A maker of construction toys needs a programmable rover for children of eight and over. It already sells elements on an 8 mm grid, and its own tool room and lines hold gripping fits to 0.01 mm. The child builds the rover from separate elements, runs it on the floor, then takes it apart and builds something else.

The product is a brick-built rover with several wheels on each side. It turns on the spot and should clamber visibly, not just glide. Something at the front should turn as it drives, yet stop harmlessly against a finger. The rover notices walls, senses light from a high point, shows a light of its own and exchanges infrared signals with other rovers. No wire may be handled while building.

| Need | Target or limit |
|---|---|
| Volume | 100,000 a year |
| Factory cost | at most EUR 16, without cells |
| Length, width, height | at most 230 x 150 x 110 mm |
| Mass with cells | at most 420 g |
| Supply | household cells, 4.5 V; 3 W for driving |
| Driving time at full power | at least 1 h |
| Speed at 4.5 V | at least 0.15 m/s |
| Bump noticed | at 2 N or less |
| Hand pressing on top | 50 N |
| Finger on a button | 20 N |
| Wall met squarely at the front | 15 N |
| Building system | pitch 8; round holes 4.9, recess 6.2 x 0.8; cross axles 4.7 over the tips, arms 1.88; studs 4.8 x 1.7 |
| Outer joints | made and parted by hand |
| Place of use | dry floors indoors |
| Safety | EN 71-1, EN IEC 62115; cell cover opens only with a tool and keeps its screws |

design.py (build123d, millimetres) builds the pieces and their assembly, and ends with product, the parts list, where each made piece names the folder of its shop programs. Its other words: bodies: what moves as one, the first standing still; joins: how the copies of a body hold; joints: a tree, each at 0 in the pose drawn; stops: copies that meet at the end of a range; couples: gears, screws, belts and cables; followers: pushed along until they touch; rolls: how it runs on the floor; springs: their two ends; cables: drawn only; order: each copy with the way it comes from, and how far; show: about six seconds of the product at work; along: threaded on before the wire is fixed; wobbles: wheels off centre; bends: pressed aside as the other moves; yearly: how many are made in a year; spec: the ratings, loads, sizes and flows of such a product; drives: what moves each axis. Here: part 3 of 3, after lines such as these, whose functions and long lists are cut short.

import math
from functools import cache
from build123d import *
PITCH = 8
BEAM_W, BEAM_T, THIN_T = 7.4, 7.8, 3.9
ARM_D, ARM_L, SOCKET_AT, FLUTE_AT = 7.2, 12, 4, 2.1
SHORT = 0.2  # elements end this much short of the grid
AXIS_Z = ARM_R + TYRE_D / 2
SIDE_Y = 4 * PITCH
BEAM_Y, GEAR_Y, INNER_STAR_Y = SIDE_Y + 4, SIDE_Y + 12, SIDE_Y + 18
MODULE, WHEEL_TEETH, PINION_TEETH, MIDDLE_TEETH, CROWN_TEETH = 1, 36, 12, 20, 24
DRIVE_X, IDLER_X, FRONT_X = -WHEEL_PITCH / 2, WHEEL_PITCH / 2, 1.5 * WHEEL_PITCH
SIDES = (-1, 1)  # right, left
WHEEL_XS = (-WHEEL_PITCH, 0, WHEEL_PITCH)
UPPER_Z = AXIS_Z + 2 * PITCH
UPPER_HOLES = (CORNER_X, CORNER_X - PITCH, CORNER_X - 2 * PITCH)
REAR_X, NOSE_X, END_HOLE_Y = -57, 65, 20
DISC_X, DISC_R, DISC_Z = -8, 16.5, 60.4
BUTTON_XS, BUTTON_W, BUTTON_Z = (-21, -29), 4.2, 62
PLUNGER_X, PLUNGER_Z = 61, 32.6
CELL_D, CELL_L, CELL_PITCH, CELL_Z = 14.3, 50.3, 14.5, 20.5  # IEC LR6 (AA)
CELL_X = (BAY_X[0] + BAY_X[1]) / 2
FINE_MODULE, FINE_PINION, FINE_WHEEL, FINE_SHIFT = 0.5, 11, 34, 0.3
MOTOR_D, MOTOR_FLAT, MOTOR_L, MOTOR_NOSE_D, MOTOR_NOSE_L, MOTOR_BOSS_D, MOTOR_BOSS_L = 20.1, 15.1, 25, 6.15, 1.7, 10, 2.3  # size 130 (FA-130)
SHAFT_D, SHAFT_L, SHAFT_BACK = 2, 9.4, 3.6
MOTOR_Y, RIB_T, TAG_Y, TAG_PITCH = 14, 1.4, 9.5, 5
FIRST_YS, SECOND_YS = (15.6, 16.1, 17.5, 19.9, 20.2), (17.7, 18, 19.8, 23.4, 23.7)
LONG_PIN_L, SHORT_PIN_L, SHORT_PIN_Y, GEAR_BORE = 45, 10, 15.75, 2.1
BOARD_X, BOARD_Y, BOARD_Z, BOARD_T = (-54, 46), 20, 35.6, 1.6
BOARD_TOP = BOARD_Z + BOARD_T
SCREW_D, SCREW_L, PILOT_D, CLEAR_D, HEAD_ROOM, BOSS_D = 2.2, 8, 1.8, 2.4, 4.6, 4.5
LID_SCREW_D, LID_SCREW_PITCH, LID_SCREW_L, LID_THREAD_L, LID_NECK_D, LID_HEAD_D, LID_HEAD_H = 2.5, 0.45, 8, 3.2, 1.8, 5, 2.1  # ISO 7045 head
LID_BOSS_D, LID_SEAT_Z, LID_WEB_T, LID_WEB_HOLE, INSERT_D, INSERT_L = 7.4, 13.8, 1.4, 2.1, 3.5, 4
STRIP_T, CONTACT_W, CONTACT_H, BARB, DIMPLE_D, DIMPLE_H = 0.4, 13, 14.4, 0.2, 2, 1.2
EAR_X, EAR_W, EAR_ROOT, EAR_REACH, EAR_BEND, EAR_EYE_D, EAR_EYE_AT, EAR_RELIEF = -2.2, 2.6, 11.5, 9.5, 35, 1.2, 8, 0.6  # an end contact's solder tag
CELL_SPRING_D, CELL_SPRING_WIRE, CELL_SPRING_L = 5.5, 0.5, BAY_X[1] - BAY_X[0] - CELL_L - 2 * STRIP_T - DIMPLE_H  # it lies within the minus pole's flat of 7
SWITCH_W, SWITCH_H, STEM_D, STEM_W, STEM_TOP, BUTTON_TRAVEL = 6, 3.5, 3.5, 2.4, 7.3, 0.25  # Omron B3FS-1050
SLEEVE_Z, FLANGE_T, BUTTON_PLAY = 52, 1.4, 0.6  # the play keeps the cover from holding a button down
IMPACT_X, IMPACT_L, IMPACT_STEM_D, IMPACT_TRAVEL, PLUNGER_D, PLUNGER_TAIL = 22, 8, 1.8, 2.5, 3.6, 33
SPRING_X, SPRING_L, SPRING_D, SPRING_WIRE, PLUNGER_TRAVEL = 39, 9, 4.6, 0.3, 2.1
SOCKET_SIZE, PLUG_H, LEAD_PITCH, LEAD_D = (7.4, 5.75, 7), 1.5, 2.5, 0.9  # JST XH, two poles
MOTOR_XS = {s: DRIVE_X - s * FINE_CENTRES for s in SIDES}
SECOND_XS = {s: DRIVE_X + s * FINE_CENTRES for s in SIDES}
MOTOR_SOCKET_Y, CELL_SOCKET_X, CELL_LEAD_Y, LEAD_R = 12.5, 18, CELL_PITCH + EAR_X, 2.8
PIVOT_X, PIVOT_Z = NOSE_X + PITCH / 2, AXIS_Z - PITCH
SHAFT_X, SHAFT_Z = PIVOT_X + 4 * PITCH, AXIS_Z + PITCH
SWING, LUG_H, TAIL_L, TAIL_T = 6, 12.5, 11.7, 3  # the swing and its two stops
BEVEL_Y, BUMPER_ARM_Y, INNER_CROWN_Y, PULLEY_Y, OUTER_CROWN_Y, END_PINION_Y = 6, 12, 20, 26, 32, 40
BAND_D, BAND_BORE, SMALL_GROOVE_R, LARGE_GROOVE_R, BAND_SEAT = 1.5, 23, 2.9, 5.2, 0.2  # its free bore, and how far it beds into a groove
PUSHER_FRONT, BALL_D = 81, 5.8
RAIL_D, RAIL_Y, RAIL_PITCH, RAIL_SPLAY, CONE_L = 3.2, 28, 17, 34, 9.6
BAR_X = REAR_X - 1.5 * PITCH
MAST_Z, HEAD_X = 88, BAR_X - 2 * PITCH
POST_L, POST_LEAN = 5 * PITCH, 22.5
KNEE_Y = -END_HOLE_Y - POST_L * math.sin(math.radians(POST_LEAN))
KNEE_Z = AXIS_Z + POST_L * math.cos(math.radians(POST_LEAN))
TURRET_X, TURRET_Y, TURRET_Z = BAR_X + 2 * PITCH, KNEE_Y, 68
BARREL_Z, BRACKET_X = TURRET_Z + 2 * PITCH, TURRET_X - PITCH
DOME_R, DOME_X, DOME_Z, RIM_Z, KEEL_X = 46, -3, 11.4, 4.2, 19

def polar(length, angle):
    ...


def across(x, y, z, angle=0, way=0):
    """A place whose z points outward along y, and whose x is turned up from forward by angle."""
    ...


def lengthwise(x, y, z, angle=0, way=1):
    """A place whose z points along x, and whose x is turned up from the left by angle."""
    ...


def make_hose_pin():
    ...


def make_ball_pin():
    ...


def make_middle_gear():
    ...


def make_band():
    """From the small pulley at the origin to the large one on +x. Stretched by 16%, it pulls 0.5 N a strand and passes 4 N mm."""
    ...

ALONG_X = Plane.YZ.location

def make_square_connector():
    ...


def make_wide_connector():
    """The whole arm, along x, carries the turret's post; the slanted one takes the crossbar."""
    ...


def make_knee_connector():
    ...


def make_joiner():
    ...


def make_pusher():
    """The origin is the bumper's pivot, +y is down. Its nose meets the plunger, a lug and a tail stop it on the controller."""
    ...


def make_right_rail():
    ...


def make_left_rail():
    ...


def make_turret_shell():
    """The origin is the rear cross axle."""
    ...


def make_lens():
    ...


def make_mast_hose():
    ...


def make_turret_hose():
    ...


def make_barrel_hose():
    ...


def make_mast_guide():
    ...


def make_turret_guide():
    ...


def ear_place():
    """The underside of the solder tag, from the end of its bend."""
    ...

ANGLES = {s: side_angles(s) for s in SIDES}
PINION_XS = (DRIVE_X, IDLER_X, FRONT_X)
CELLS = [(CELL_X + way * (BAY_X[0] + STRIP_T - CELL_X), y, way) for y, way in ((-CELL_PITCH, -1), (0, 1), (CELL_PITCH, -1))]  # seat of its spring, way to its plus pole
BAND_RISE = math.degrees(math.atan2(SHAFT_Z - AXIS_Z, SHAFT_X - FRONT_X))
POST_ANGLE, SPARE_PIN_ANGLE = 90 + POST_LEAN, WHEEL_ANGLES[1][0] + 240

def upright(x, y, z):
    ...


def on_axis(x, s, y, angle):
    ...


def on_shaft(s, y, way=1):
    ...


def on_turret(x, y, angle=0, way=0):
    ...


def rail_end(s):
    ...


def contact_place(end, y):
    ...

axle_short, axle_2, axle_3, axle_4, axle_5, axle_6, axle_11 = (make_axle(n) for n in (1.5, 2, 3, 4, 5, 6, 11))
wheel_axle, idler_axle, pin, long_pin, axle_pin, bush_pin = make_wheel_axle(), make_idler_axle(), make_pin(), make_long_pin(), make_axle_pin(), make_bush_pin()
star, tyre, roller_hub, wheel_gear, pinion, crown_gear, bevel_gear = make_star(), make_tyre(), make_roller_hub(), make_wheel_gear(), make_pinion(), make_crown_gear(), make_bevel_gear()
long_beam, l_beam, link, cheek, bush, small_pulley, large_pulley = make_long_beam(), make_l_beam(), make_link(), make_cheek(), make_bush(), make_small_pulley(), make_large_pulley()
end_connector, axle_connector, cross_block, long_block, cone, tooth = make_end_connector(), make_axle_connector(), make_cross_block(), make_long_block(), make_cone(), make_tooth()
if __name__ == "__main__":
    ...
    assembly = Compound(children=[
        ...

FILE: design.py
        *[on_axis(x, s, GEAR_Y, ANGLES[s]["pinion"]) * pinion for s in SIDES for x in PINION_XS],  # Pinion
        *[on_axis(x, s, BEAM_Y, ANGLES[s]["pinion"]) * axle_3 for s in SIDES for x in (DRIVE_X, FRONT_X)],  # Axle 3
        *[on_axis(IDLER_X, s, SIDE_Y, ANGLES[s]["pinion"]) * idler_axle for s in SIDES],  # Idler axle
        *[on_axis(FRONT_X, s, y, ANGLES[s]["pinion"]) * small_pulley for s in SIDES for y in (SIDE_Y - 2, PULLEY_Y)],  # Small pulley
        across(FRONT_X, PULLEY_Y, AXIS_Z, BAND_RISE) * make_band(),  # Band-1
        *[lengthwise(PIVOT_X, s * END_HOLE_Y, AXIS_Z, 90) * long_block for s in SIDES],  # Nose block
        *[lengthwise(PIVOT_X + PITCH / 2, s * END_HOLE_Y, AXIS_Z, way=-1) * bush_pin for s in SIDES],  # Bush pin
        across(PIVOT_X, 0, PIVOT_Z) * axle_6,  # Axle 6-1
        *[across(PIVOT_X, s * BUMPER_ARM_Y, SHAFT_Z, 0, 1) * l_beam for s in SIDES],  # Bumper arm
        *[across(PIVOT_X, s * BEVEL_Y, PIVOT_Z, 0, 1) * cheek for s in SIDES],  # Cheek
        across(PIVOT_X, 0, PIVOT_Z) * make_pusher(),  # Pusher-1
        lengthwise(PUSHER_FRONT, 0, PLUNGER_Z) * make_ball_pin(),  # Ball pin-1
        *[on_axis(PIVOT_X, s, PITCH, 0) * axle_pin for s in SIDES],  # Axle pin
        on_shaft(1, 0) * axle_11,  # Bumper shaft-1
        on_shaft(1, 0) * make_middle_gear(),  # Middle gear-1
        *[on_shaft(s, BEVEL_Y) * bevel_gear for s in SIDES],  # Bevel gear
        *[on_shaft(s, y, way) * crown_gear for s in SIDES for y, way in ((INNER_CROWN_Y, -1), (OUTER_CROWN_Y, 1))],  # Crown gear
        *[on_shaft(s, PULLEY_Y) * large_pulley for s in SIDES],  # Large pulley
        *[on_shaft(s, END_PINION_Y) * pinion for s in SIDES],  # Pinion
        *[across(PIVOT_X, s * (RAIL_Y - PITCH / 2), SHAFT_Z) * axle_pin for s in SIDES],  # Grey axle pin
        *[rail_end(s) * end_connector for s in SIDES],  # Front rail connector
        *[rail_end(s) * Pos(ARM_L, 0) * ALONG_X * cone for s in SIDES],  # Cone
        *[across(UPPER_HOLES[1], s * SIDE_Y, UPPER_Z, 0, -s) * axle_pin for s in SIDES],  # Axle pin
        *[lengthwise(UPPER_HOLES[1], s * BEAM_Y, UPPER_Z, 90) * cross_block for s in SIDES],  # Rail guide
        Location() * make_right_rail(),  # Right rail-1
        Location() * make_left_rail(),  # Left rail-1
        *[lengthwise(REAR_X, s * END_HOLE_Y, AXIS_Z, way=-1) * long_pin for s in SIDES],  # Long pin
        *[lengthwise(REAR_X - PITCH / 2, s * END_HOLE_Y, AXIS_Z, 90 - s * RAIL_SPLAY) * end_connector for s in SIDES],  # Grey connector
        lengthwise(BAR_X, END_HOLE_Y, AXIS_Z, 90) * make_square_connector(),  # Square connector-1
        lengthwise(BAR_X, -END_HOLE_Y, AXIS_Z, POST_ANGLE) * make_wide_connector(),  # Wide connector-1
        across(BAR_X, 0, AXIS_Z) * axle_4,  # Axle 4-1
        upright(BAR_X, END_HOLE_Y, AXIS_Z + ARM_L) * axle_2,  # Axle 2-1
        upright(BAR_X, END_HOLE_Y, AXIS_Z + ARM_L + PITCH) * make_joiner(),  # Joiner-1
        upright(BAR_X, END_HOLE_Y, (AXIS_Z + ARM_L + PITCH + MAST_Z - SOCKET_AT) / 2) * axle_5,  # Axle 5-1
        lengthwise(BAR_X, END_HOLE_Y, MAST_Z, -90) * axle_connector,  # Axle connector-1
        lengthwise(HEAD_X + ARM_L, END_HOLE_Y, MAST_Z) * axle_2,  # Axle 2-2
        upright(HEAD_X, END_HOLE_Y, MAST_Z) * end_connector,  # Grey connector-3
        lengthwise(BAR_X, -END_HOLE_Y, AXIS_Z, POST_ANGLE) * Pos(POST_L / 2, 0) * ALONG_X * axle_4,  # Axle 4-2
        lengthwise(BAR_X, KNEE_Y, KNEE_Z, POST_ANGLE + 180) * make_knee_connector(),  # Knee connector-1
        upright(BAR_X, KNEE_Y, KNEE_Z + SOCKET_AT + 0.75 * PITCH) * axle_short,  # Short axle-1
        upright(TURRET_X, TURRET_Y, TURRET_Z) * make_turret_shell(),  # Turret shell-1
        *[on_turret(x, 0, 0, 1) * axle_6 for x in (0, PITCH)],  # Axle 6
        *[on_turret(PITCH, s * PITCH, 0, 1) * tooth for s in SIDES],  # Tooth
        *[on_turret(x, s * y) * bush for s in SIDES for x, y in ((0, PITCH), (PITCH, 2 * PITCH))],  # Bush
        *[on_turret(0, s * 2 * PITCH, 180) * axle_connector for s in SIDES],  # Axle connector
        *[on_turret(PITCH / 2, s * (2.5 * PITCH + THIN_T / 2)) * link for s in SIDES],  # Link
        *[lengthwise(TURRET_X - ARM_L + PITCH / 4, TURRET_Y + s * 2 * PITCH, TURRET_Z) * axle_short for s in SIDES],  # Short axle
        upright(TURRET_X - ARM_L, TURRET_Y, TURRET_Z) * make_turret_hose(),  # Turret hose-1
        lengthwise(TURRET_X + KEEL_X + SHORT, TURRET_Y, TURRET_Z) * axle_pin,  # Grey axle pin-3
        lengthwise(TURRET_X + KEEL_X + SHORT + PITCH / 2, TURRET_Y, TURRET_Z) * make_lens(),  # Lens-1
        *[upright(BRACKET_X, TURRET_Y + s * PITCH, BARREL_Z - PITCH / 2) * axle_2 for s in SIDES],  # Axle 2
        lengthwise(BRACKET_X, TURRET_Y, BARREL_Z) * long_block,  # Barrel block-1
        lengthwise(BRACKET_X + PITCH / 2, TURRET_Y, BARREL_Z, way=-1) * make_hose_pin(),  # Hose pin-1
        lengthwise(BRACKET_X + PITCH / 2, TURRET_Y, BARREL_Z) * make_barrel_hose(),  # Barrel hose-1
        Location() * make_mast_hose(),  # Mast hose-1
        Location() * make_mast_guide(),  # Mast light guide-1
        Location() * make_turret_guide(),  # Turret light guide-1
    ])


# ---------------------------------------------------------------- the product
BLACK, GREY, SILVER, SLATE, BLUE = "#1c1a1b plastic", "#b4b7b9 plastic", "#c4c6ca plastic", "#3c4042 plastic", "#0a72b8 clear"
ABS, POM = "ABS", "acetal (POM)"
MOTOR = "brushed DC motor, size 130, knurled shaft, 4.5 V 1.5 W"
TACT = "tactile switch 6 x 6 with square stem (B3FS-1050), 24 V 50 mA, spring return"
IMPACT = "detector switch 6 x 6, side push, through-hole with two pegs, 2.5 mm travel, makes at 0.6 mm, 0.3 N, 12 V 50 mA, spring return"
CONDUIT = "corrugated PP hose NW 4.5, cut to length"


def made(folder, material, finish, **more):
    return {"folder": folder, "material": material, "finish": finish, **more}


def bought(name, material, finish, grams, **more):
    return {"bought": name, "material": material, "finish": finish, "grams": grams, **more}


PIECES = {
    "Lower housing": made("lower_housing", ABS, SLATE), "Motor clamp": made("motor_clamp", ABS, SLATE), "Cell lid": made("cell_lid", ABS, SLATE),
    "Cover": made("cover", ABS, SILVER), "Canopy": made("canopy", "PC", BLUE), "Rear window": made("rear_window", "PC", BLUE),
    "Light pipe": made("light_pipe", "PC", "#55585c clear"), "Port hood": made("port_hood", ABS, BLACK), "Board": made("board", "FR4", "green"),
    "Run button": made("button", ABS, "#55585a plastic"), "Power button": made("button", ABS, "#d5d7d6 plastic"),
    "Plunger": made("plunger", POM, "white plastic"), "Plunger spring": made("spring", "stainless steel 304", "stainless steel"),
    "End contact": made("end_contact", "steel DC01", "nickel"), "Link contact": made("link_contact", "steel DC01", "nickel"), "Cell spring": made("cell_spring", "spring steel", "nickel"),
    # nylon meshes with acetal at every stage; teeth, pins and journals get silicone grease. A stall loads the last stage's teeth to 24 MPa
    "Motor pinion": made("motor_pinion", "PA6", "white plastic"), "Cluster gear": made("cluster_gear", POM, "white plastic"),
    "Second cluster gear": made("second_cluster", "PA6", "white plastic"), "Output gear": made("output_gear", POM, BLACK),
    "Long beam": made("long_beam", ABS, BLACK), "Frame L beam": made("l_beam", ABS, BLACK), "Bumper arm": made("l_beam", ABS, GREY),
    "Pin": made("pin", POM, BLACK), "Long pin": made("long_pin", POM, BLACK), "Bush pin": made("bush_pin", POM, GREY), "Hose pin": made("hose_pin", POM, BLACK),
    "Stub pin": made("stub_pin", POM, BLACK), "Axle pin": made("axle_pin", POM, BLACK), "Grey axle pin": made("axle_pin", POM, GREY), "Ball pin": made("ball_pin", POM, SLATE),
    "Short axle": made("short_axle", POM, BLACK), "Axle 2": made("axle_2", POM, BLACK), "Roller axle": made("axle_2", POM, GREY), "Axle 3": made("axle_3", POM, BLACK),
    "Axle 4": made("axle_4", POM, BLACK), "Axle 5": made("axle_5", POM, BLACK), "Axle 6": made("axle_6", POM, BLACK), "Bumper shaft": made("bumper_shaft", POM, BLACK),
    "Wheel axle": made("wheel_axle", "PA66-GF30", BLACK), "Idler axle": made("idler_axle", POM, BLACK),
    "Star": made("star", ABS, GREY), "Roller hub": made("roller_hub", ABS, GREY), "Tyre": made("tyre", "rubber NR", "#38363a rubber"),
    "Wheel gear": made("wheel_gear", POM, BLACK), "Pinion": made("pinion", "PA6", BLACK), "Middle gear": made("middle_gear", POM, BLACK),
    "Bevel gear": made("bevel_gear", POM, SLATE), "Crown gear": made("crown_gear", POM, BLACK),
    "Small pulley": made("small_pulley", POM, SLATE), "Large pulley": made("large_pulley", POM, BLACK),
    "Band": bought(f"silicone round belt, {BAND_BORE} inside x {BAND_D}, 50 Shore A", "silicone", "#2f7fdc rubber", 0.16),
    "Nose block": made("long_block", ABS, GREY), "Barrel block": made("long_block", ABS, BLACK), "Rail guide": made("cross_block", ABS, BLACK),
    "Cheek": made("cheek", ABS, SLATE), "Pusher": made("pusher", ABS, SLATE),
    "Front rail connector": made("end_connector", ABS, BLACK), "Grey connector": made("end_connector", ABS, GREY),
    "Square connector": made("square_connector", ABS, BLACK), "Wide connector": made("wide_connector", ABS, BLACK), "Knee connector": made("knee_connector", ABS, BLACK),
    "Axle connector": made("axle_connector", ABS, BLACK), "Joiner": made("joiner", ABS, BLACK), "Bush": made("bush", ABS, BLACK), "Link": made("link", ABS, BLACK),
    "Cone": made("cone", ABS, GREY), "Right rail": made("right_rail", "TPU", "#9d9ca4 plastic"), "Left rail": made("left_rail", "TPU", "#9d9ca4 plastic"),
    "Turret shell": made("turret_shell", ABS, BLACK), "Tooth": made("tooth", "PC", "#1a5fc8 clear"), "Lens": made("lens", ABS, GREY),
    "Mast light guide": made("mast_guide", "TPU", "clear"), "Turret light guide": made("turret_guide", "TPU", "clear"),
    "Mast hose": bought(CONDUIT + ", 82", "PP", BLACK, 0.8, flexible=True),
    "Turret hose": bought(CONDUIT + ", 58", "PP", SILVER, 0.6, flexible=True),
    "Barrel hose": bought(CONDUIT + ", 20", "PP", SILVER, 0.2, flexible=True),
    "Motor": bought(MOTOR, "steel", "zinc steel", 17), "Motor shaft": bought(MOTOR, "steel", "steel", 0.85),
    "Button switch": bought(TACT, "PA6", "black plastic", 0.2), "Button switch stem": bought(TACT, "PA6", "black plastic", 0.05),
    "Impact switch": bought(IMPACT, "PA6", "black plastic", 0.4), "Impact switch stem": bought(IMPACT, "PA6", "white plastic", 0.05),
    "Socket": bought("JST B2B-XH-A socket, 3 A", "PA6", "white plastic", 0.25), "Plug": bought("JST XHP-2 keyed plug, 3 A", "PA6", "white plastic", 0.2),
    "Light sensor": bought("3 mm phototransistor SFH 309, legs formed", "PC", "clear", 0.15), "Port lamp": bought("3 mm red LED, 20 mA, legs formed", "PC", "#d02020 clear", 0.15),
    "Lid screw": bought(f"captive thread-rolling pan head screw M{LID_SCREW_D} x {LID_SCREW_L}, necked", "steel", "zinc steel", 0.45,
                        threads=[{"male": True, "d": LID_SCREW_D, "pitch": LID_SCREW_PITCH, "from": [0, 0, LID_THREAD_L - LID_SCREW_L], "to": [0, 0, -LID_SCREW_L]}]),
    "Insert": {"bought": f"INSERT M{LID_SCREW_D}x{INSERT_L}"},
    "Cell": {"bought": "CELL AA", "grams": 23}, "Screw": {"bought": f"TAPPING {SCREW_D}x{SCREW_L}"},
    "Long gear pin": {"bought": f"ISO2338 {SHAFT_D}x{LONG_PIN_L}"}, "Short gear pin": {"bought": f"ISO2338 {SHAFT_D}x{SHORT_PIN_L}"},
}

def copies(name, *numbers):
    return [f"{name}-{n}" for n in numbers]


def joined(how, one, *others):
    return [[one, other, how] for other in others]


def hinge(name, x, y, z, on="frame", **more):
    return {"name": name, "type": "hinge", "on": on, "moves": name, "at": [x, y, z], "axis": [0, 1, 0], **more}


def geared(follows, drive, follower_teeth, driver_teeth, follower, driver):
    return {"follows": follows, "drive": drive, "ratio": -driver_teeth / follower_teeth, "between": [follower, driver]}


def put(what, way=None, travel=20, **more):
    return {"put": [what] if isinstance(what, str) else what, **({"from": list(way), "travel": travel} if way else {}), **more}


def group(name, way, travel, *steps):
    return [{"group": name, "steps": list(steps)}, put("@" + name, way, travel)]


UP, DOWN, AHEAD, ASTERN, LEFT, RIGHT = (0, 0, 1), (0, 0, -1), (1, 0, 0), (-1, 0, 0), (0, 1, 0), (0, -1, 0)
SIDE_NAMES, WHEEL_NAMES = ("right", "left"), ("rear", "middle", "front")
RATIO = (FINE_WHEEL / FINE_PINION) ** 3 * WHEEL_TEETH / PINION_TEETH
MOTOR_RATED, MOTOR_STALL, MOTOR_RPM, EFFICIENCY = 0.0012, 0.0043, 7500, 0.66  # N m, stalled at 0.86 A
BODIES, JOINS, JOINTS, COUPLES, DRIVES, ROLLING = {"frame": ["Lower housing-1"]}, [], [], [], [], []
MOTOR_STEPS, MIDDLE_STEPS, SECOND_STEPS, SIDE_STEPS, BELT_STEPS, WHEEL_STEPS = [], [], [], [], [], []

for k, (s, side) in enumerate(zip(SIDES, SIDE_NAMES)):
    out, n = (0, s, 0), k + 1
    drive_pinion, idler, front_pinion = copies("Pinion", 3 * k + 1, 3 * k + 2, 3 * k + 3)
    drive_axle, front_axle = copies("Axle 3", 2 * k + 1, 2 * k + 2)
    pulleys, pins, gears = copies("Small pulley", 2 * k + 1, 2 * k + 2), copies("Pin", *range(4 * k + 1, 4 * k + 5)), copies("Wheel gear", 3 * k + 1, 3 * k + 2, 3 * k + 3)
    first, second, output = f"Cluster gear-{n}", f"Second cluster gear-{n}", f"Output gear-{n}"
    BODIES |= {f"{side} output": [output, drive_axle, drive_pinion], f"{side} idler": [f"Idler axle-{n}", idler], f"{side} front pinion": [front_axle, front_pinion, *pulleys],
               f"{side} first cluster": [first], f"{side} second cluster": [second], f"{side} rotor": [f"Motor shaft-{n}", f"Motor pinion-{n}"]}
    JOINS += [*joined("press", drive_axle, output, drive_pinion), *joined("press", f"Idler axle-{n}", idler), *joined("press", front_axle, front_pinion, *pulleys),
              *joined("press", f"Motor shaft-{n}", f"Motor pinion-{n}"), *joined("snap", pins[0], "Cover-1", f"Frame L beam-{n}"), *joined("snap", pins[1], "Lower housing-1", f"Frame L beam-{n}"),
              *joined("snap", pins[2], "Lower housing-1", f"Long beam-{n}"), *joined("snap", pins[3], "Lower housing-1", f"Long beam-{n}")]
    WHEEL_STEPS += [put([drive_pinion, idler, front_pinion], out, 10), put(gears, out, 30)]
    for j, (x, place_name) in enumerate(zip(WHEEL_XS, WHEEL_NAMES)):
        w, name = 3 * k + j, f"{side} {place_name} wheel"
        numbers = range(3 * w + 1, 3 * w + 4)
        stars, axles, hubs, tyres = copies("Star", 2 * w + 1, 2 * w + 2), copies("Roller axle", *numbers), copies("Roller hub", *numbers), copies("Tyre", *numbers)
        BODIES[name] = [f"Wheel axle-{w + 1}", gears[j], *stars, *axles, *hubs, *tyres]
        JOINS += joined("press", f"Wheel axle-{w + 1}", gears[j], *stars)
        for roller_axle, hub, roller_tyre in zip(axles, hubs, tyres):
            JOINS += [*joined("press", roller_axle, hub, *stars), *joined("press", hub, roller_tyre)]
        JOINTS.append(hinge(name, x, s * BEAM_Y, AXIS_Z))
        ROLLING.append([name, *tyres])
        WHEEL_STEPS += group(name, out, 25, put(stars[0]), put(axles, out, 10), put(hubs, out, 15), put(tyres, out, 15), put(stars[1], out, 10))
    JOINTS += [hinge(f"{side} output", DRIVE_X, s * BEAM_Y, AXIS_Z), hinge(f"{side} idler", IDLER_X, s * BEAM_Y, AXIS_Z), hinge(f"{side} front pinion", FRONT_X, s * BEAM_Y, AXIS_Z),
               hinge(f"{side} second cluster", SECOND_XS[s], s * SECOND_YS[2], AXIS_Z), hinge(f"{side} first cluster", DRIVE_X, s * FIRST_YS[2], AXIS_Z), hinge(f"{side} rotor", MOTOR_XS[s], s * MOTOR_Y, AXIS_Z)]
    COUPLES += [geared(f"{side} output", f"{side} middle wheel", PINION_TEETH, WHEEL_TEETH, drive_pinion, gears[1]),
                geared(f"{side} rear wheel", f"{side} output", WHEEL_TEETH, PINION_TEETH, gears[0], drive_pinion),
                geared(f"{side} idler", f"{side} middle wheel", PINION_TEETH, WHEEL_TEETH, idler, gears[1]),
                geared(f"{side} front wheel", f"{side} idler", WHEEL_TEETH, PINION_TEETH, gears[2], idler),
                geared(f"{side} front pinion", f"{side} front wheel", PINION_TEETH, WHEEL_TEETH, front_pinion, gears[2]),
                geared(f"{side} second cluster", f"{side} output", FINE_PINION, FINE_WHEEL, second, output),
                geared(f"{side} first cluster", f"{side} second cluster", FINE_PINION, FINE_WHEEL, first, second),
                geared(f"{side} rotor", f"{side} first cluster", FINE_PINION, FINE_WHEEL, f"Motor pinion-{n}", first)]
    DRIVES.append({"joint": f"{side} middle wheel", "by": [f"Motor-{n}", f"Motor shaft-{n}"], "rated": round(MOTOR_RATED * RATIO * EFFICIENCY, 3),
                   "peak": round(MOTOR_STALL * RATIO * EFFICIENCY, 2), "speed": round(6 * MOTOR_RPM / RATIO)})
    MOTOR_STEPS += group(f"{side} motor", UP, 25, put([f"Motor-{n}", f"Motor shaft-{n}"]), put(f"Motor pinion-{n}", out, 10))
    MIDDLE_STEPS += [put(first, out, 10), put(output, out, 10)]
    SECOND_STEPS += group(f"{side} second shaft", UP, 25, put(f"Short gear pin-{n}"), put(second, out, 10))
    SIDE_STEPS += [put([*pins, *copies("Wheel axle", 3 * k + 1, 3 * k + 2, 3 * k + 3), f"Idler axle-{n}", drive_axle], out, 12), put([f"Frame L beam-{n}", f"Long beam-{n}"], out, 40)]
    # the band goes round the loose small pulley and the large one; only then is the front axle pushed through the small pulley
    BELT_STEPS += [put(f"Crown gear-{2 * n - 1}", out, 32), put(f"Large pulley-{n}", out, 32), put(pulleys[1], DOWN, 15), *([put("Band-1", in_place="wound")] if s > 0 else []),
                   put(pulleys[0], DOWN, 15), put(front_axle, out, 25), put(f"Crown gear-{2 * n}", out, 32), put(f"Pinion-{n + 6}", out, 32)]

SPRING_SEATS = ("End contact-2", "Link contact-1", "Link contact-2")
SHAFT_PARTS = ["Middle gear-1", *copies("Bevel gear", 1, 2), *copies("Crown gear", 1, 2, 3, 4), *copies("Large pulley", 1, 2), *copies("Pinion", 7, 8)]
BODIES["left rear wheel"].append("Stub pin-1")
BODIES |= {"bumper": [*copies("Bumper arm", 1, 2), *copies("Cheek", 1, 2), *copies("Axle pin", 1, 2), "Pusher-1", "Ball pin-1"], "bumper shaft": ["Bumper shaft-1", *SHAFT_PARTS],
           "plunger": ["Plunger-1"], "impact switch": ["Impact switch stem-1"],
           "run button": ["Run button-1", "Button switch stem-1"], "power button": ["Power button-1", "Button switch stem-2"]}
JOINTS += [hinge("bumper", PIVOT_X, 0, PIVOT_Z, range=[-SWING, 0], holds_by="load"), hinge("bumper shaft", SHAFT_X, 0, SHAFT_Z, on="bumper"),
           {"name": "plunger", "type": "slide", "on": "frame", "moves": "plunger", "at": [SPRING_X, 0, PLUNGER_Z], "axis": list(ASTERN), "range": [0, PLUNGER_TRAVEL]},
           {"name": "impact switch", "type": "slide", "on": "frame", "moves": "impact switch", "at": [IMPACT_X, 0, PLUNGER_Z], "axis": list(ASTERN), "range": [0, IMPACT_TRAVEL]},
           *[{"name": name, "type": "slide", "on": "frame", "moves": name, "at": [x, 0, SLEEVE_Z], "axis": list(DOWN), "range": [0, BUTTON_TRAVEL], "holds_by": [f"Button switch-{n}", f"Button switch stem-{n}"]}
             for n, name, x in zip((1, 2), ("run button", "power button"), BUTTON_XS)]]
COUPLES.append({"follows": "bumper shaft", "drive": "left front pinion", "between": ["Large pulley-2", "Small pulley-4"], "belt": "Band-1"})
JOINS += [
    *joined("solder", "Board-1", *copies("Button switch", 1, 2), "Impact switch-1", "Light sensor-1", "Port lamp-1", *copies("Socket", 1, 2, 3)),
    ["Port hood-1", "Board-1", "press"], ["Rear window-1", "Cover-1", "press"],  # push fits: once the cover is screwed down, it shuts both in
    *joined("press", "Lower housing-1", *copies("Insert", 1, 2)),
    *[[f"Plug-{n}", f"Socket-{n}", "press"] for n in (1, 2, 3)],
    ["Run button-1", "Button switch stem-1", "press"], ["Power button-1", "Button switch stem-2", "press"],  # a push fit: the cover's sleeve is what keeps them on
    *joined("press", "Lower housing-1", *copies("End contact", 1, 2), *copies("Link contact", 1, 2)),
    *[[f"Cell spring-{n}", base, "solder"] for n, base in enumerate(SPRING_SEATS, 1)],
    ["Light pipe-1", "Cover-1", "press"],  # a push fit: it stands on the board, and its tapers stop it in the cover
    ["Stub pin-1", "Star-8", "press"],
    *joined("press", "Bumper shaft-1", *SHAFT_PARTS), *joined("press", "Axle 6-1", *copies("Nose block", 1, 2)), ["Ball pin-1", "Pusher-1", "press"],
    *joined("press", "Axle 4-1", "Square connector-1", "Wide connector-1"), *joined("press", "Axle 2-1", "Square connector-1", "Joiner-1"),
    *joined("press", "Axle 5-1", "Joiner-1", "Axle connector-1"), *joined("press", "Axle 2-2", "Axle connector-1", "Grey connector-3"),
    *joined("press", "Axle 4-2", "Wide connector-1", "Knee connector-1"), *joined("press", "Short axle-1", "Knee connector-1", "Turret shell-1"),
    *joined("press", "Axle 6-2", "Turret shell-1", *copies("Bush", 1, 3), *copies("Axle connector", 2, 3), *copies("Link", 1, 2)),
    *joined("press", "Axle 6-3", "Turret shell-1", *copies("Bush", 2, 4), *copies("Tooth", 1, 2), *copies("Link", 1, 2)),
    ["Grey axle pin-3", "Turret shell-1", "press"], ["Grey axle pin-3", "Lens-1", "snap"], ["Hose pin-1", "Barrel block-1", "snap"], ["Hose pin-1", "Barrel hose-1", "press"],
    *joined("press", "Cover-1", "Mast hose-1", "Mast light guide-1", "Turret light guide-1")]
for n, rail, corner in zip((1, 2), ("Right rail-1", "Left rail-1"), ("Wide connector-1", "Square connector-1")):
    JOINS += [[f"Axle pin-{n}", f"Bumper arm-{n}", "snap"], *joined("press", f"Axle pin-{n}", f"Cheek-{n}", "Pusher-1"),
              [f"Bush pin-{n}", "Lower housing-1", "snap"],  # its bush shuts the nose block in against the controller
              [f"Grey axle pin-{n}", f"Nose block-{n}", "press"], [f"Grey axle pin-{n}", f"Front rail connector-{n}", "snap"],
              [f"Axle pin-{n + 2}", "Cover-1", "snap"], [f"Axle pin-{n + 2}", f"Rail guide-{n}", "press"],
              *joined("press", rail, f"Front rail connector-{n}", f"Cone-{n}", f"Grey connector-{n}"),
              *joined("snap", f"Long pin-{n}", "Lower housing-1", corner),  # the grey connector is shut in between these two
              *joined("press", f"Short axle-{n + 1}", f"Axle connector-{n + 1}", "Turret hose-1"), *joined("press", f"Axle 2-{n + 2}", "Turret shell-1", "Barrel block-1")]

POST_WAY = (0, *polar(1, POST_ANGLE))
RAIL_WAY = (-polar(1, RAIL_PITCH)[0], 0, polar(1, RAIL_PITCH)[1])
ORDER = [
    put("Lower housing-1"),
    put(copies("Insert", 1, 2), DOWN, 10), put("End contact-1", DOWN, 25),
    *[step for n, (base, (_, _, way)) in enumerate(zip(SPRING_SEATS, CELLS), 1) for step in group(f"contact {n}", DOWN, 25, put(base), put(f"Cell spring-{n}", (way, 0, 0), 5))],
    # the cells' leads are soldered to the two tags now, while the roof lies open. Each shaft then drops into its own seats, turning into mesh
    *MOTOR_STEPS, *group("middle shaft", UP, 25, put("Long gear pin-1"), *MIDDLE_STEPS), *SECOND_STEPS,
    put("Motor clamp-1", UP, 20),
    *group("plunger", UP, 10, put("Plunger-1"), put("Plunger spring-1", ASTERN, 18)),
    *group("board", UP, 20, put("Board-1"), put(["Button switch-1", "Button switch stem-1"], UP, 5), put(["Button switch-2", "Button switch stem-2"], UP, 5),
           put(["Impact switch-1", "Impact switch stem-1"], DOWN, 5), put(copies("Socket", 1, 2, 3), UP, 5), put(["Light sensor-1", "Port lamp-1"], UP, 5), put("Port hood-1", UP, 10)),
    put(copies("Screw", *range(1, 7)), UP, 12), put(copies("Plug", 1, 2, 3), UP, 8), put(["Run button-1", "Power button-1"], UP, 8),
    put("Canopy-1", UP, 35), put(copies("Screw", 11, 12), DOWN, 15),
    *group("cover", UP, 40, put("Cover-1"), put("Light pipe-1", DOWN, 35), put("Rear window-1", DOWN, 35)), put(copies("Screw", 7, 8, 9, 10), DOWN, 20),
    *[put(name, DOWN, 20) for name in copies("Cell", 1, 3, 2)], put("Cell lid-1", DOWN, 10), put(copies("Lid screw", 1, 2), DOWN, 12),
    *SIDE_STEPS,
    *group("bumper", AHEAD, 30, put("Pusher-1"), put("Ball pin-1", AHEAD, 10),
           *[step for n, out in ((1, RIGHT), (2, LEFT)) for step in (put(f"Cheek-{n}", out, 5), put(f"Axle pin-{n}", out, 10), put(f"Bumper arm-{n}", out, 10))],
           put("Axle 6-1", LEFT, 45), put("Nose block-1", RIGHT, 10), put("Nose block-2", LEFT, 10)),
    put(copies("Bush pin", 1, 2), AHEAD, 18),
    {"group": "middle gears", "steps": [put("Middle gear-1"), put("Bevel gear-1", RIGHT, 5), put("Bevel gear-2", LEFT, 5)]},
    put("@middle gears", AHEAD, 20), put("Bumper shaft-1", LEFT, 65),
    *BELT_STEPS,
    *[step for n, out in ((1, RIGHT), (2, LEFT)) for step in (put(f"Grey axle pin-{n}", out, 10), put(f"Axle pin-{n + 2}", out, 10), put(f"Rail guide-{n}", out, 10), put(f"Front rail connector-{n}", out, 10))],
    put(copies("Cone", 1, 2), RAIL_WAY, 5), put(copies("Long pin", 1, 2), ASTERN, 10), put(copies("Grey connector", 1, 2), ASTERN, 20),
    put("Right rail-1", in_place="threaded"), put("Left rail-1", in_place="threaded"), *WHEEL_STEPS, put("Stub pin-1", LEFT, 10),
    *group("crossbar", ASTERN, 12, put("Axle 4-1"), put("Square connector-1", LEFT, 10), put("Wide connector-1", RIGHT, 10)),
    put("Axle 2-1", UP, 10), put("Joiner-1", UP, 10), put("Axle 5-1", UP, 10), put("Axle connector-1", UP, 10), put("Axle 2-2", ASTERN, 10), put("Grey connector-3", ASTERN, 10),
    put("Axle 4-2", POST_WAY, 10), put("Knee connector-1", POST_WAY, 10), put("Short axle-1", UP, 10),
    *group("turret", UP, 15, put("Turret shell-1"), put(copies("Axle 6", 2, 3), LEFT, 30),
           *[step for n, out in ((1, RIGHT), (2, LEFT)) for step in (put([f"Tooth-{n}", f"Bush-{2 * n - 1}"], out, 22), put([f"Bush-{2 * n}", f"Axle connector-{n + 1}"], out, 14), put(f"Link-{n}", out, 6))],
           put(copies("Short axle", 2, 3), ASTERN, 10), put("Turret hose-1", ASTERN, 10), put("Grey axle pin-3", AHEAD, 10), put("Lens-1", AHEAD, 10),
           put(copies("Axle 2", 3, 4), UP, 10), put("Barrel block-1", UP, 10), put("Hose pin-1", AHEAD, 10), put("Barrel hose-1", AHEAD, 10)),
    # the mast's guide is plugged in while its port can be seen; the hose slides over it, and its tip then goes up through the head
    put("Mast light guide-1", in_place="threaded"), put("Mast hose-1", in_place="threaded"), put("Turret light guide-1", in_place="threaded"),
]


def lead(colour, *points):
    return {"d": LEAD_D, "finish": f"{colour} plastic", "through": [["frame", list(at), list(way)] for at, way in points]}


# Motor rail: three AA cells give 4.5 V through socket J1 and a 1.1 A resettable fuse: 1.5 A with both motors stalled, 2.7 A for some milliseconds as both reverse.
# A diode behind the fuse guards against reversed cells.
# Logic rail: 60 mA at most, through a MOSFET that the power button closes and the processor keeps closed; a step-up converter holds it at 3.3 V or more as the cells sag.
# A second press, or the watchdog of a hung program, opens that switch: logic and bridges are then dead, and the cells give a few microamps.
# Right motor: bridge U2 (DRV8837, 1.8 A), socket J2. Left motor: bridge U7, socket J3. Each stalls at 0.86 A, on AWG 26 leads, and so trips its own fuse (holds 0.35 A, trips at 0.75).
# Bumper switch, both buttons, infrared receivers and light sensor are soldered to the board and read by the processor.
# The run button starts and stops the program. While it is down, it also cuts both motors by the bridges' sleep pins, whatever the processor does.
# Every lead goes round the board's edge, so that the board lifts out once its plugs are drawn.
PLUG_TOP, TAG_TOP = BOARD_TOP + SOCKET_SIZE[2] + PLUG_H, AXIS_Z + MOTOR_FLAT / 2 + 1.3
EYE_X, _, CELL_LEAD_Z = (contact_place(Pos(), CELL_PITCH) * ear_place() * Pos(0, EAR_EYE_AT, STRIP_T)).position
CABLES = []
for s in SIDES:
    for way, colour in ((1, "red"), (-1, "black")):
        x, z, edge, pole = MOTOR_XS[s] + way * TAG_PITCH / 2, TAG_TOP + LEAD_R, BOARD_Y - 1, MOTOR_SOCKET_Y + way * LEAD_PITCH / 2
        CABLES.append(lead(colour, ((x, -s * TAG_Y, TAG_TOP), UP), ((x, -s * (TAG_Y + LEAD_R), z), (0, -s, 0)), ((x, -s * edge, z), (0, -s, 0)),
                           ((x, -s * (edge + LEAD_R), z + LEAD_R), UP), ((x, -s * (BOARD_Y + 0.6), PLUG_TOP - 1.5), UP),
                           (((x + MOTOR_XS[s]) / 2, -s * (BOARD_Y + pole) / 2, PLUG_TOP + 3.8), (0, s, 0)), ((MOTOR_XS[s], -s * pole, PLUG_TOP), DOWN)))
    x, y, z, edge = CELL_SOCKET_X, s * CELL_LEAD_Y, CELL_LEAD_Z, s * (BOARD_Y + LEAD_D)
    CABLES.append(lead("red" if s > 0 else "black", ((CELL_X + s * (EYE_X - CELL_X), y, z), (s, 0, 0)), ((x - s * LEAD_R, y, z), (s, 0, 0)),
                       ((x, y + s * LEAD_R, z), (0, s, 0)), ((x, edge - s * LEAD_R, z), (0, s, 0)), ((x, edge, z + LEAD_R), UP), ((x, edge, BOARD_TOP + 2), UP),
                       ((x, s * BOARD_Y / 2, PLUG_TOP + 5.5), (0, -s, 0)), ((x, s * LEAD_PITCH / 2, PLUG_TOP), DOWN)))

product = {
    "name": "Six-wheeled brick-built rover",
    "yearly": 100000,
    "pieces": PIECES,
    "bodies": BODIES,
    "joins": JOINS,
    "joints": JOINTS,
    "couples": COUPLES,
    "drives": DRIVES,
    "stops": [*[{"joint": "bumper", "at": at, "between": ["Pusher-1", "Lower housing-1"]} for at in (0, -SWING)],
              {"joint": "plunger", "at": 0, "between": ["Plunger-1", "Lower housing-1"]},
              {"joint": "plunger", "at": PLUNGER_TRAVEL, "between": ["Plunger-1", "Canopy-1"]},
              *[{"joint": f"{name} button", "at": BUTTON_TRAVEL, "between": [f"Button switch stem-{n}", f"Button switch-{n}"]} for n, name in ((1, "run"), (2, "power"))]],
    "bends": [["Band-1", "Large pulley-2"], ["Band-1", "Bumper shaft-1"]],  # the band gives up a tenth of its stretch as the bumper swings
    "followers": [{"joint": "plunger", "between": ["Plunger-1", "Pusher-1"], "toward": -1}, {"joint": "impact switch", "between": ["Impact switch stem-1", "Plunger-1"], "toward": -1}],
    "springs": [{"copy": "Plunger spring-1", "from": ["frame", [SPRING_X, 0, PLUNGER_Z]], "to": ["plunger", [SPRING_X + SPRING_L, 0, PLUNGER_Z]]},
                *[{"copy": f"Cell spring-{n}", "from": ["frame", [x, y, CELL_Z]], "to": ["frame", [x + way * CELL_SPRING_L, y, CELL_Z]]} for n, (x, y, way) in enumerate(CELLS, 1)]],
    "rolls": {"along": list(AHEAD), "wheels": ROLLING, "wobbles": True},
    "cables": CABLES,
    "order": ORDER,
    "show": [{"move": {"power button": BUTTON_TRAVEL}, "seconds": 0.2}, {"move": {"power button": 0}, "light": True, "seconds": 0.2},
             {"move": {"run button": BUTTON_TRAVEL}, "seconds": 0.2}, {"move": {"run button": 0}, "seconds": 0.2},
             {"move": {"roll": 260}, "seconds": 2.3, "steady": True}, {"move": {"bumper": -SWING}, "seconds": 0.4},
             {"move": {"bumper": 0}, "seconds": 0.3}, {"move": {"roll": 0}, "seconds": 2.2, "steady": True}],
    "spec": {"size": [209, 136, 97], "grams": 375, "volts": 4.5, "watts": 3,
             "loads": [{"on": "Cover-1", "newtons": 50, "way": list(DOWN), "at": [DISC_X, 0, DISC_Z]}, {"joint": "run button", "newtons": 20},  # a hand, a finger
                       {"on": "Bumper shaft-1", "newtons": 15, "way": list(ASTERN), "at": [SHAFT_X, 0, SHAFT_Z]}]},  # a wall met at full speed, three times over
}
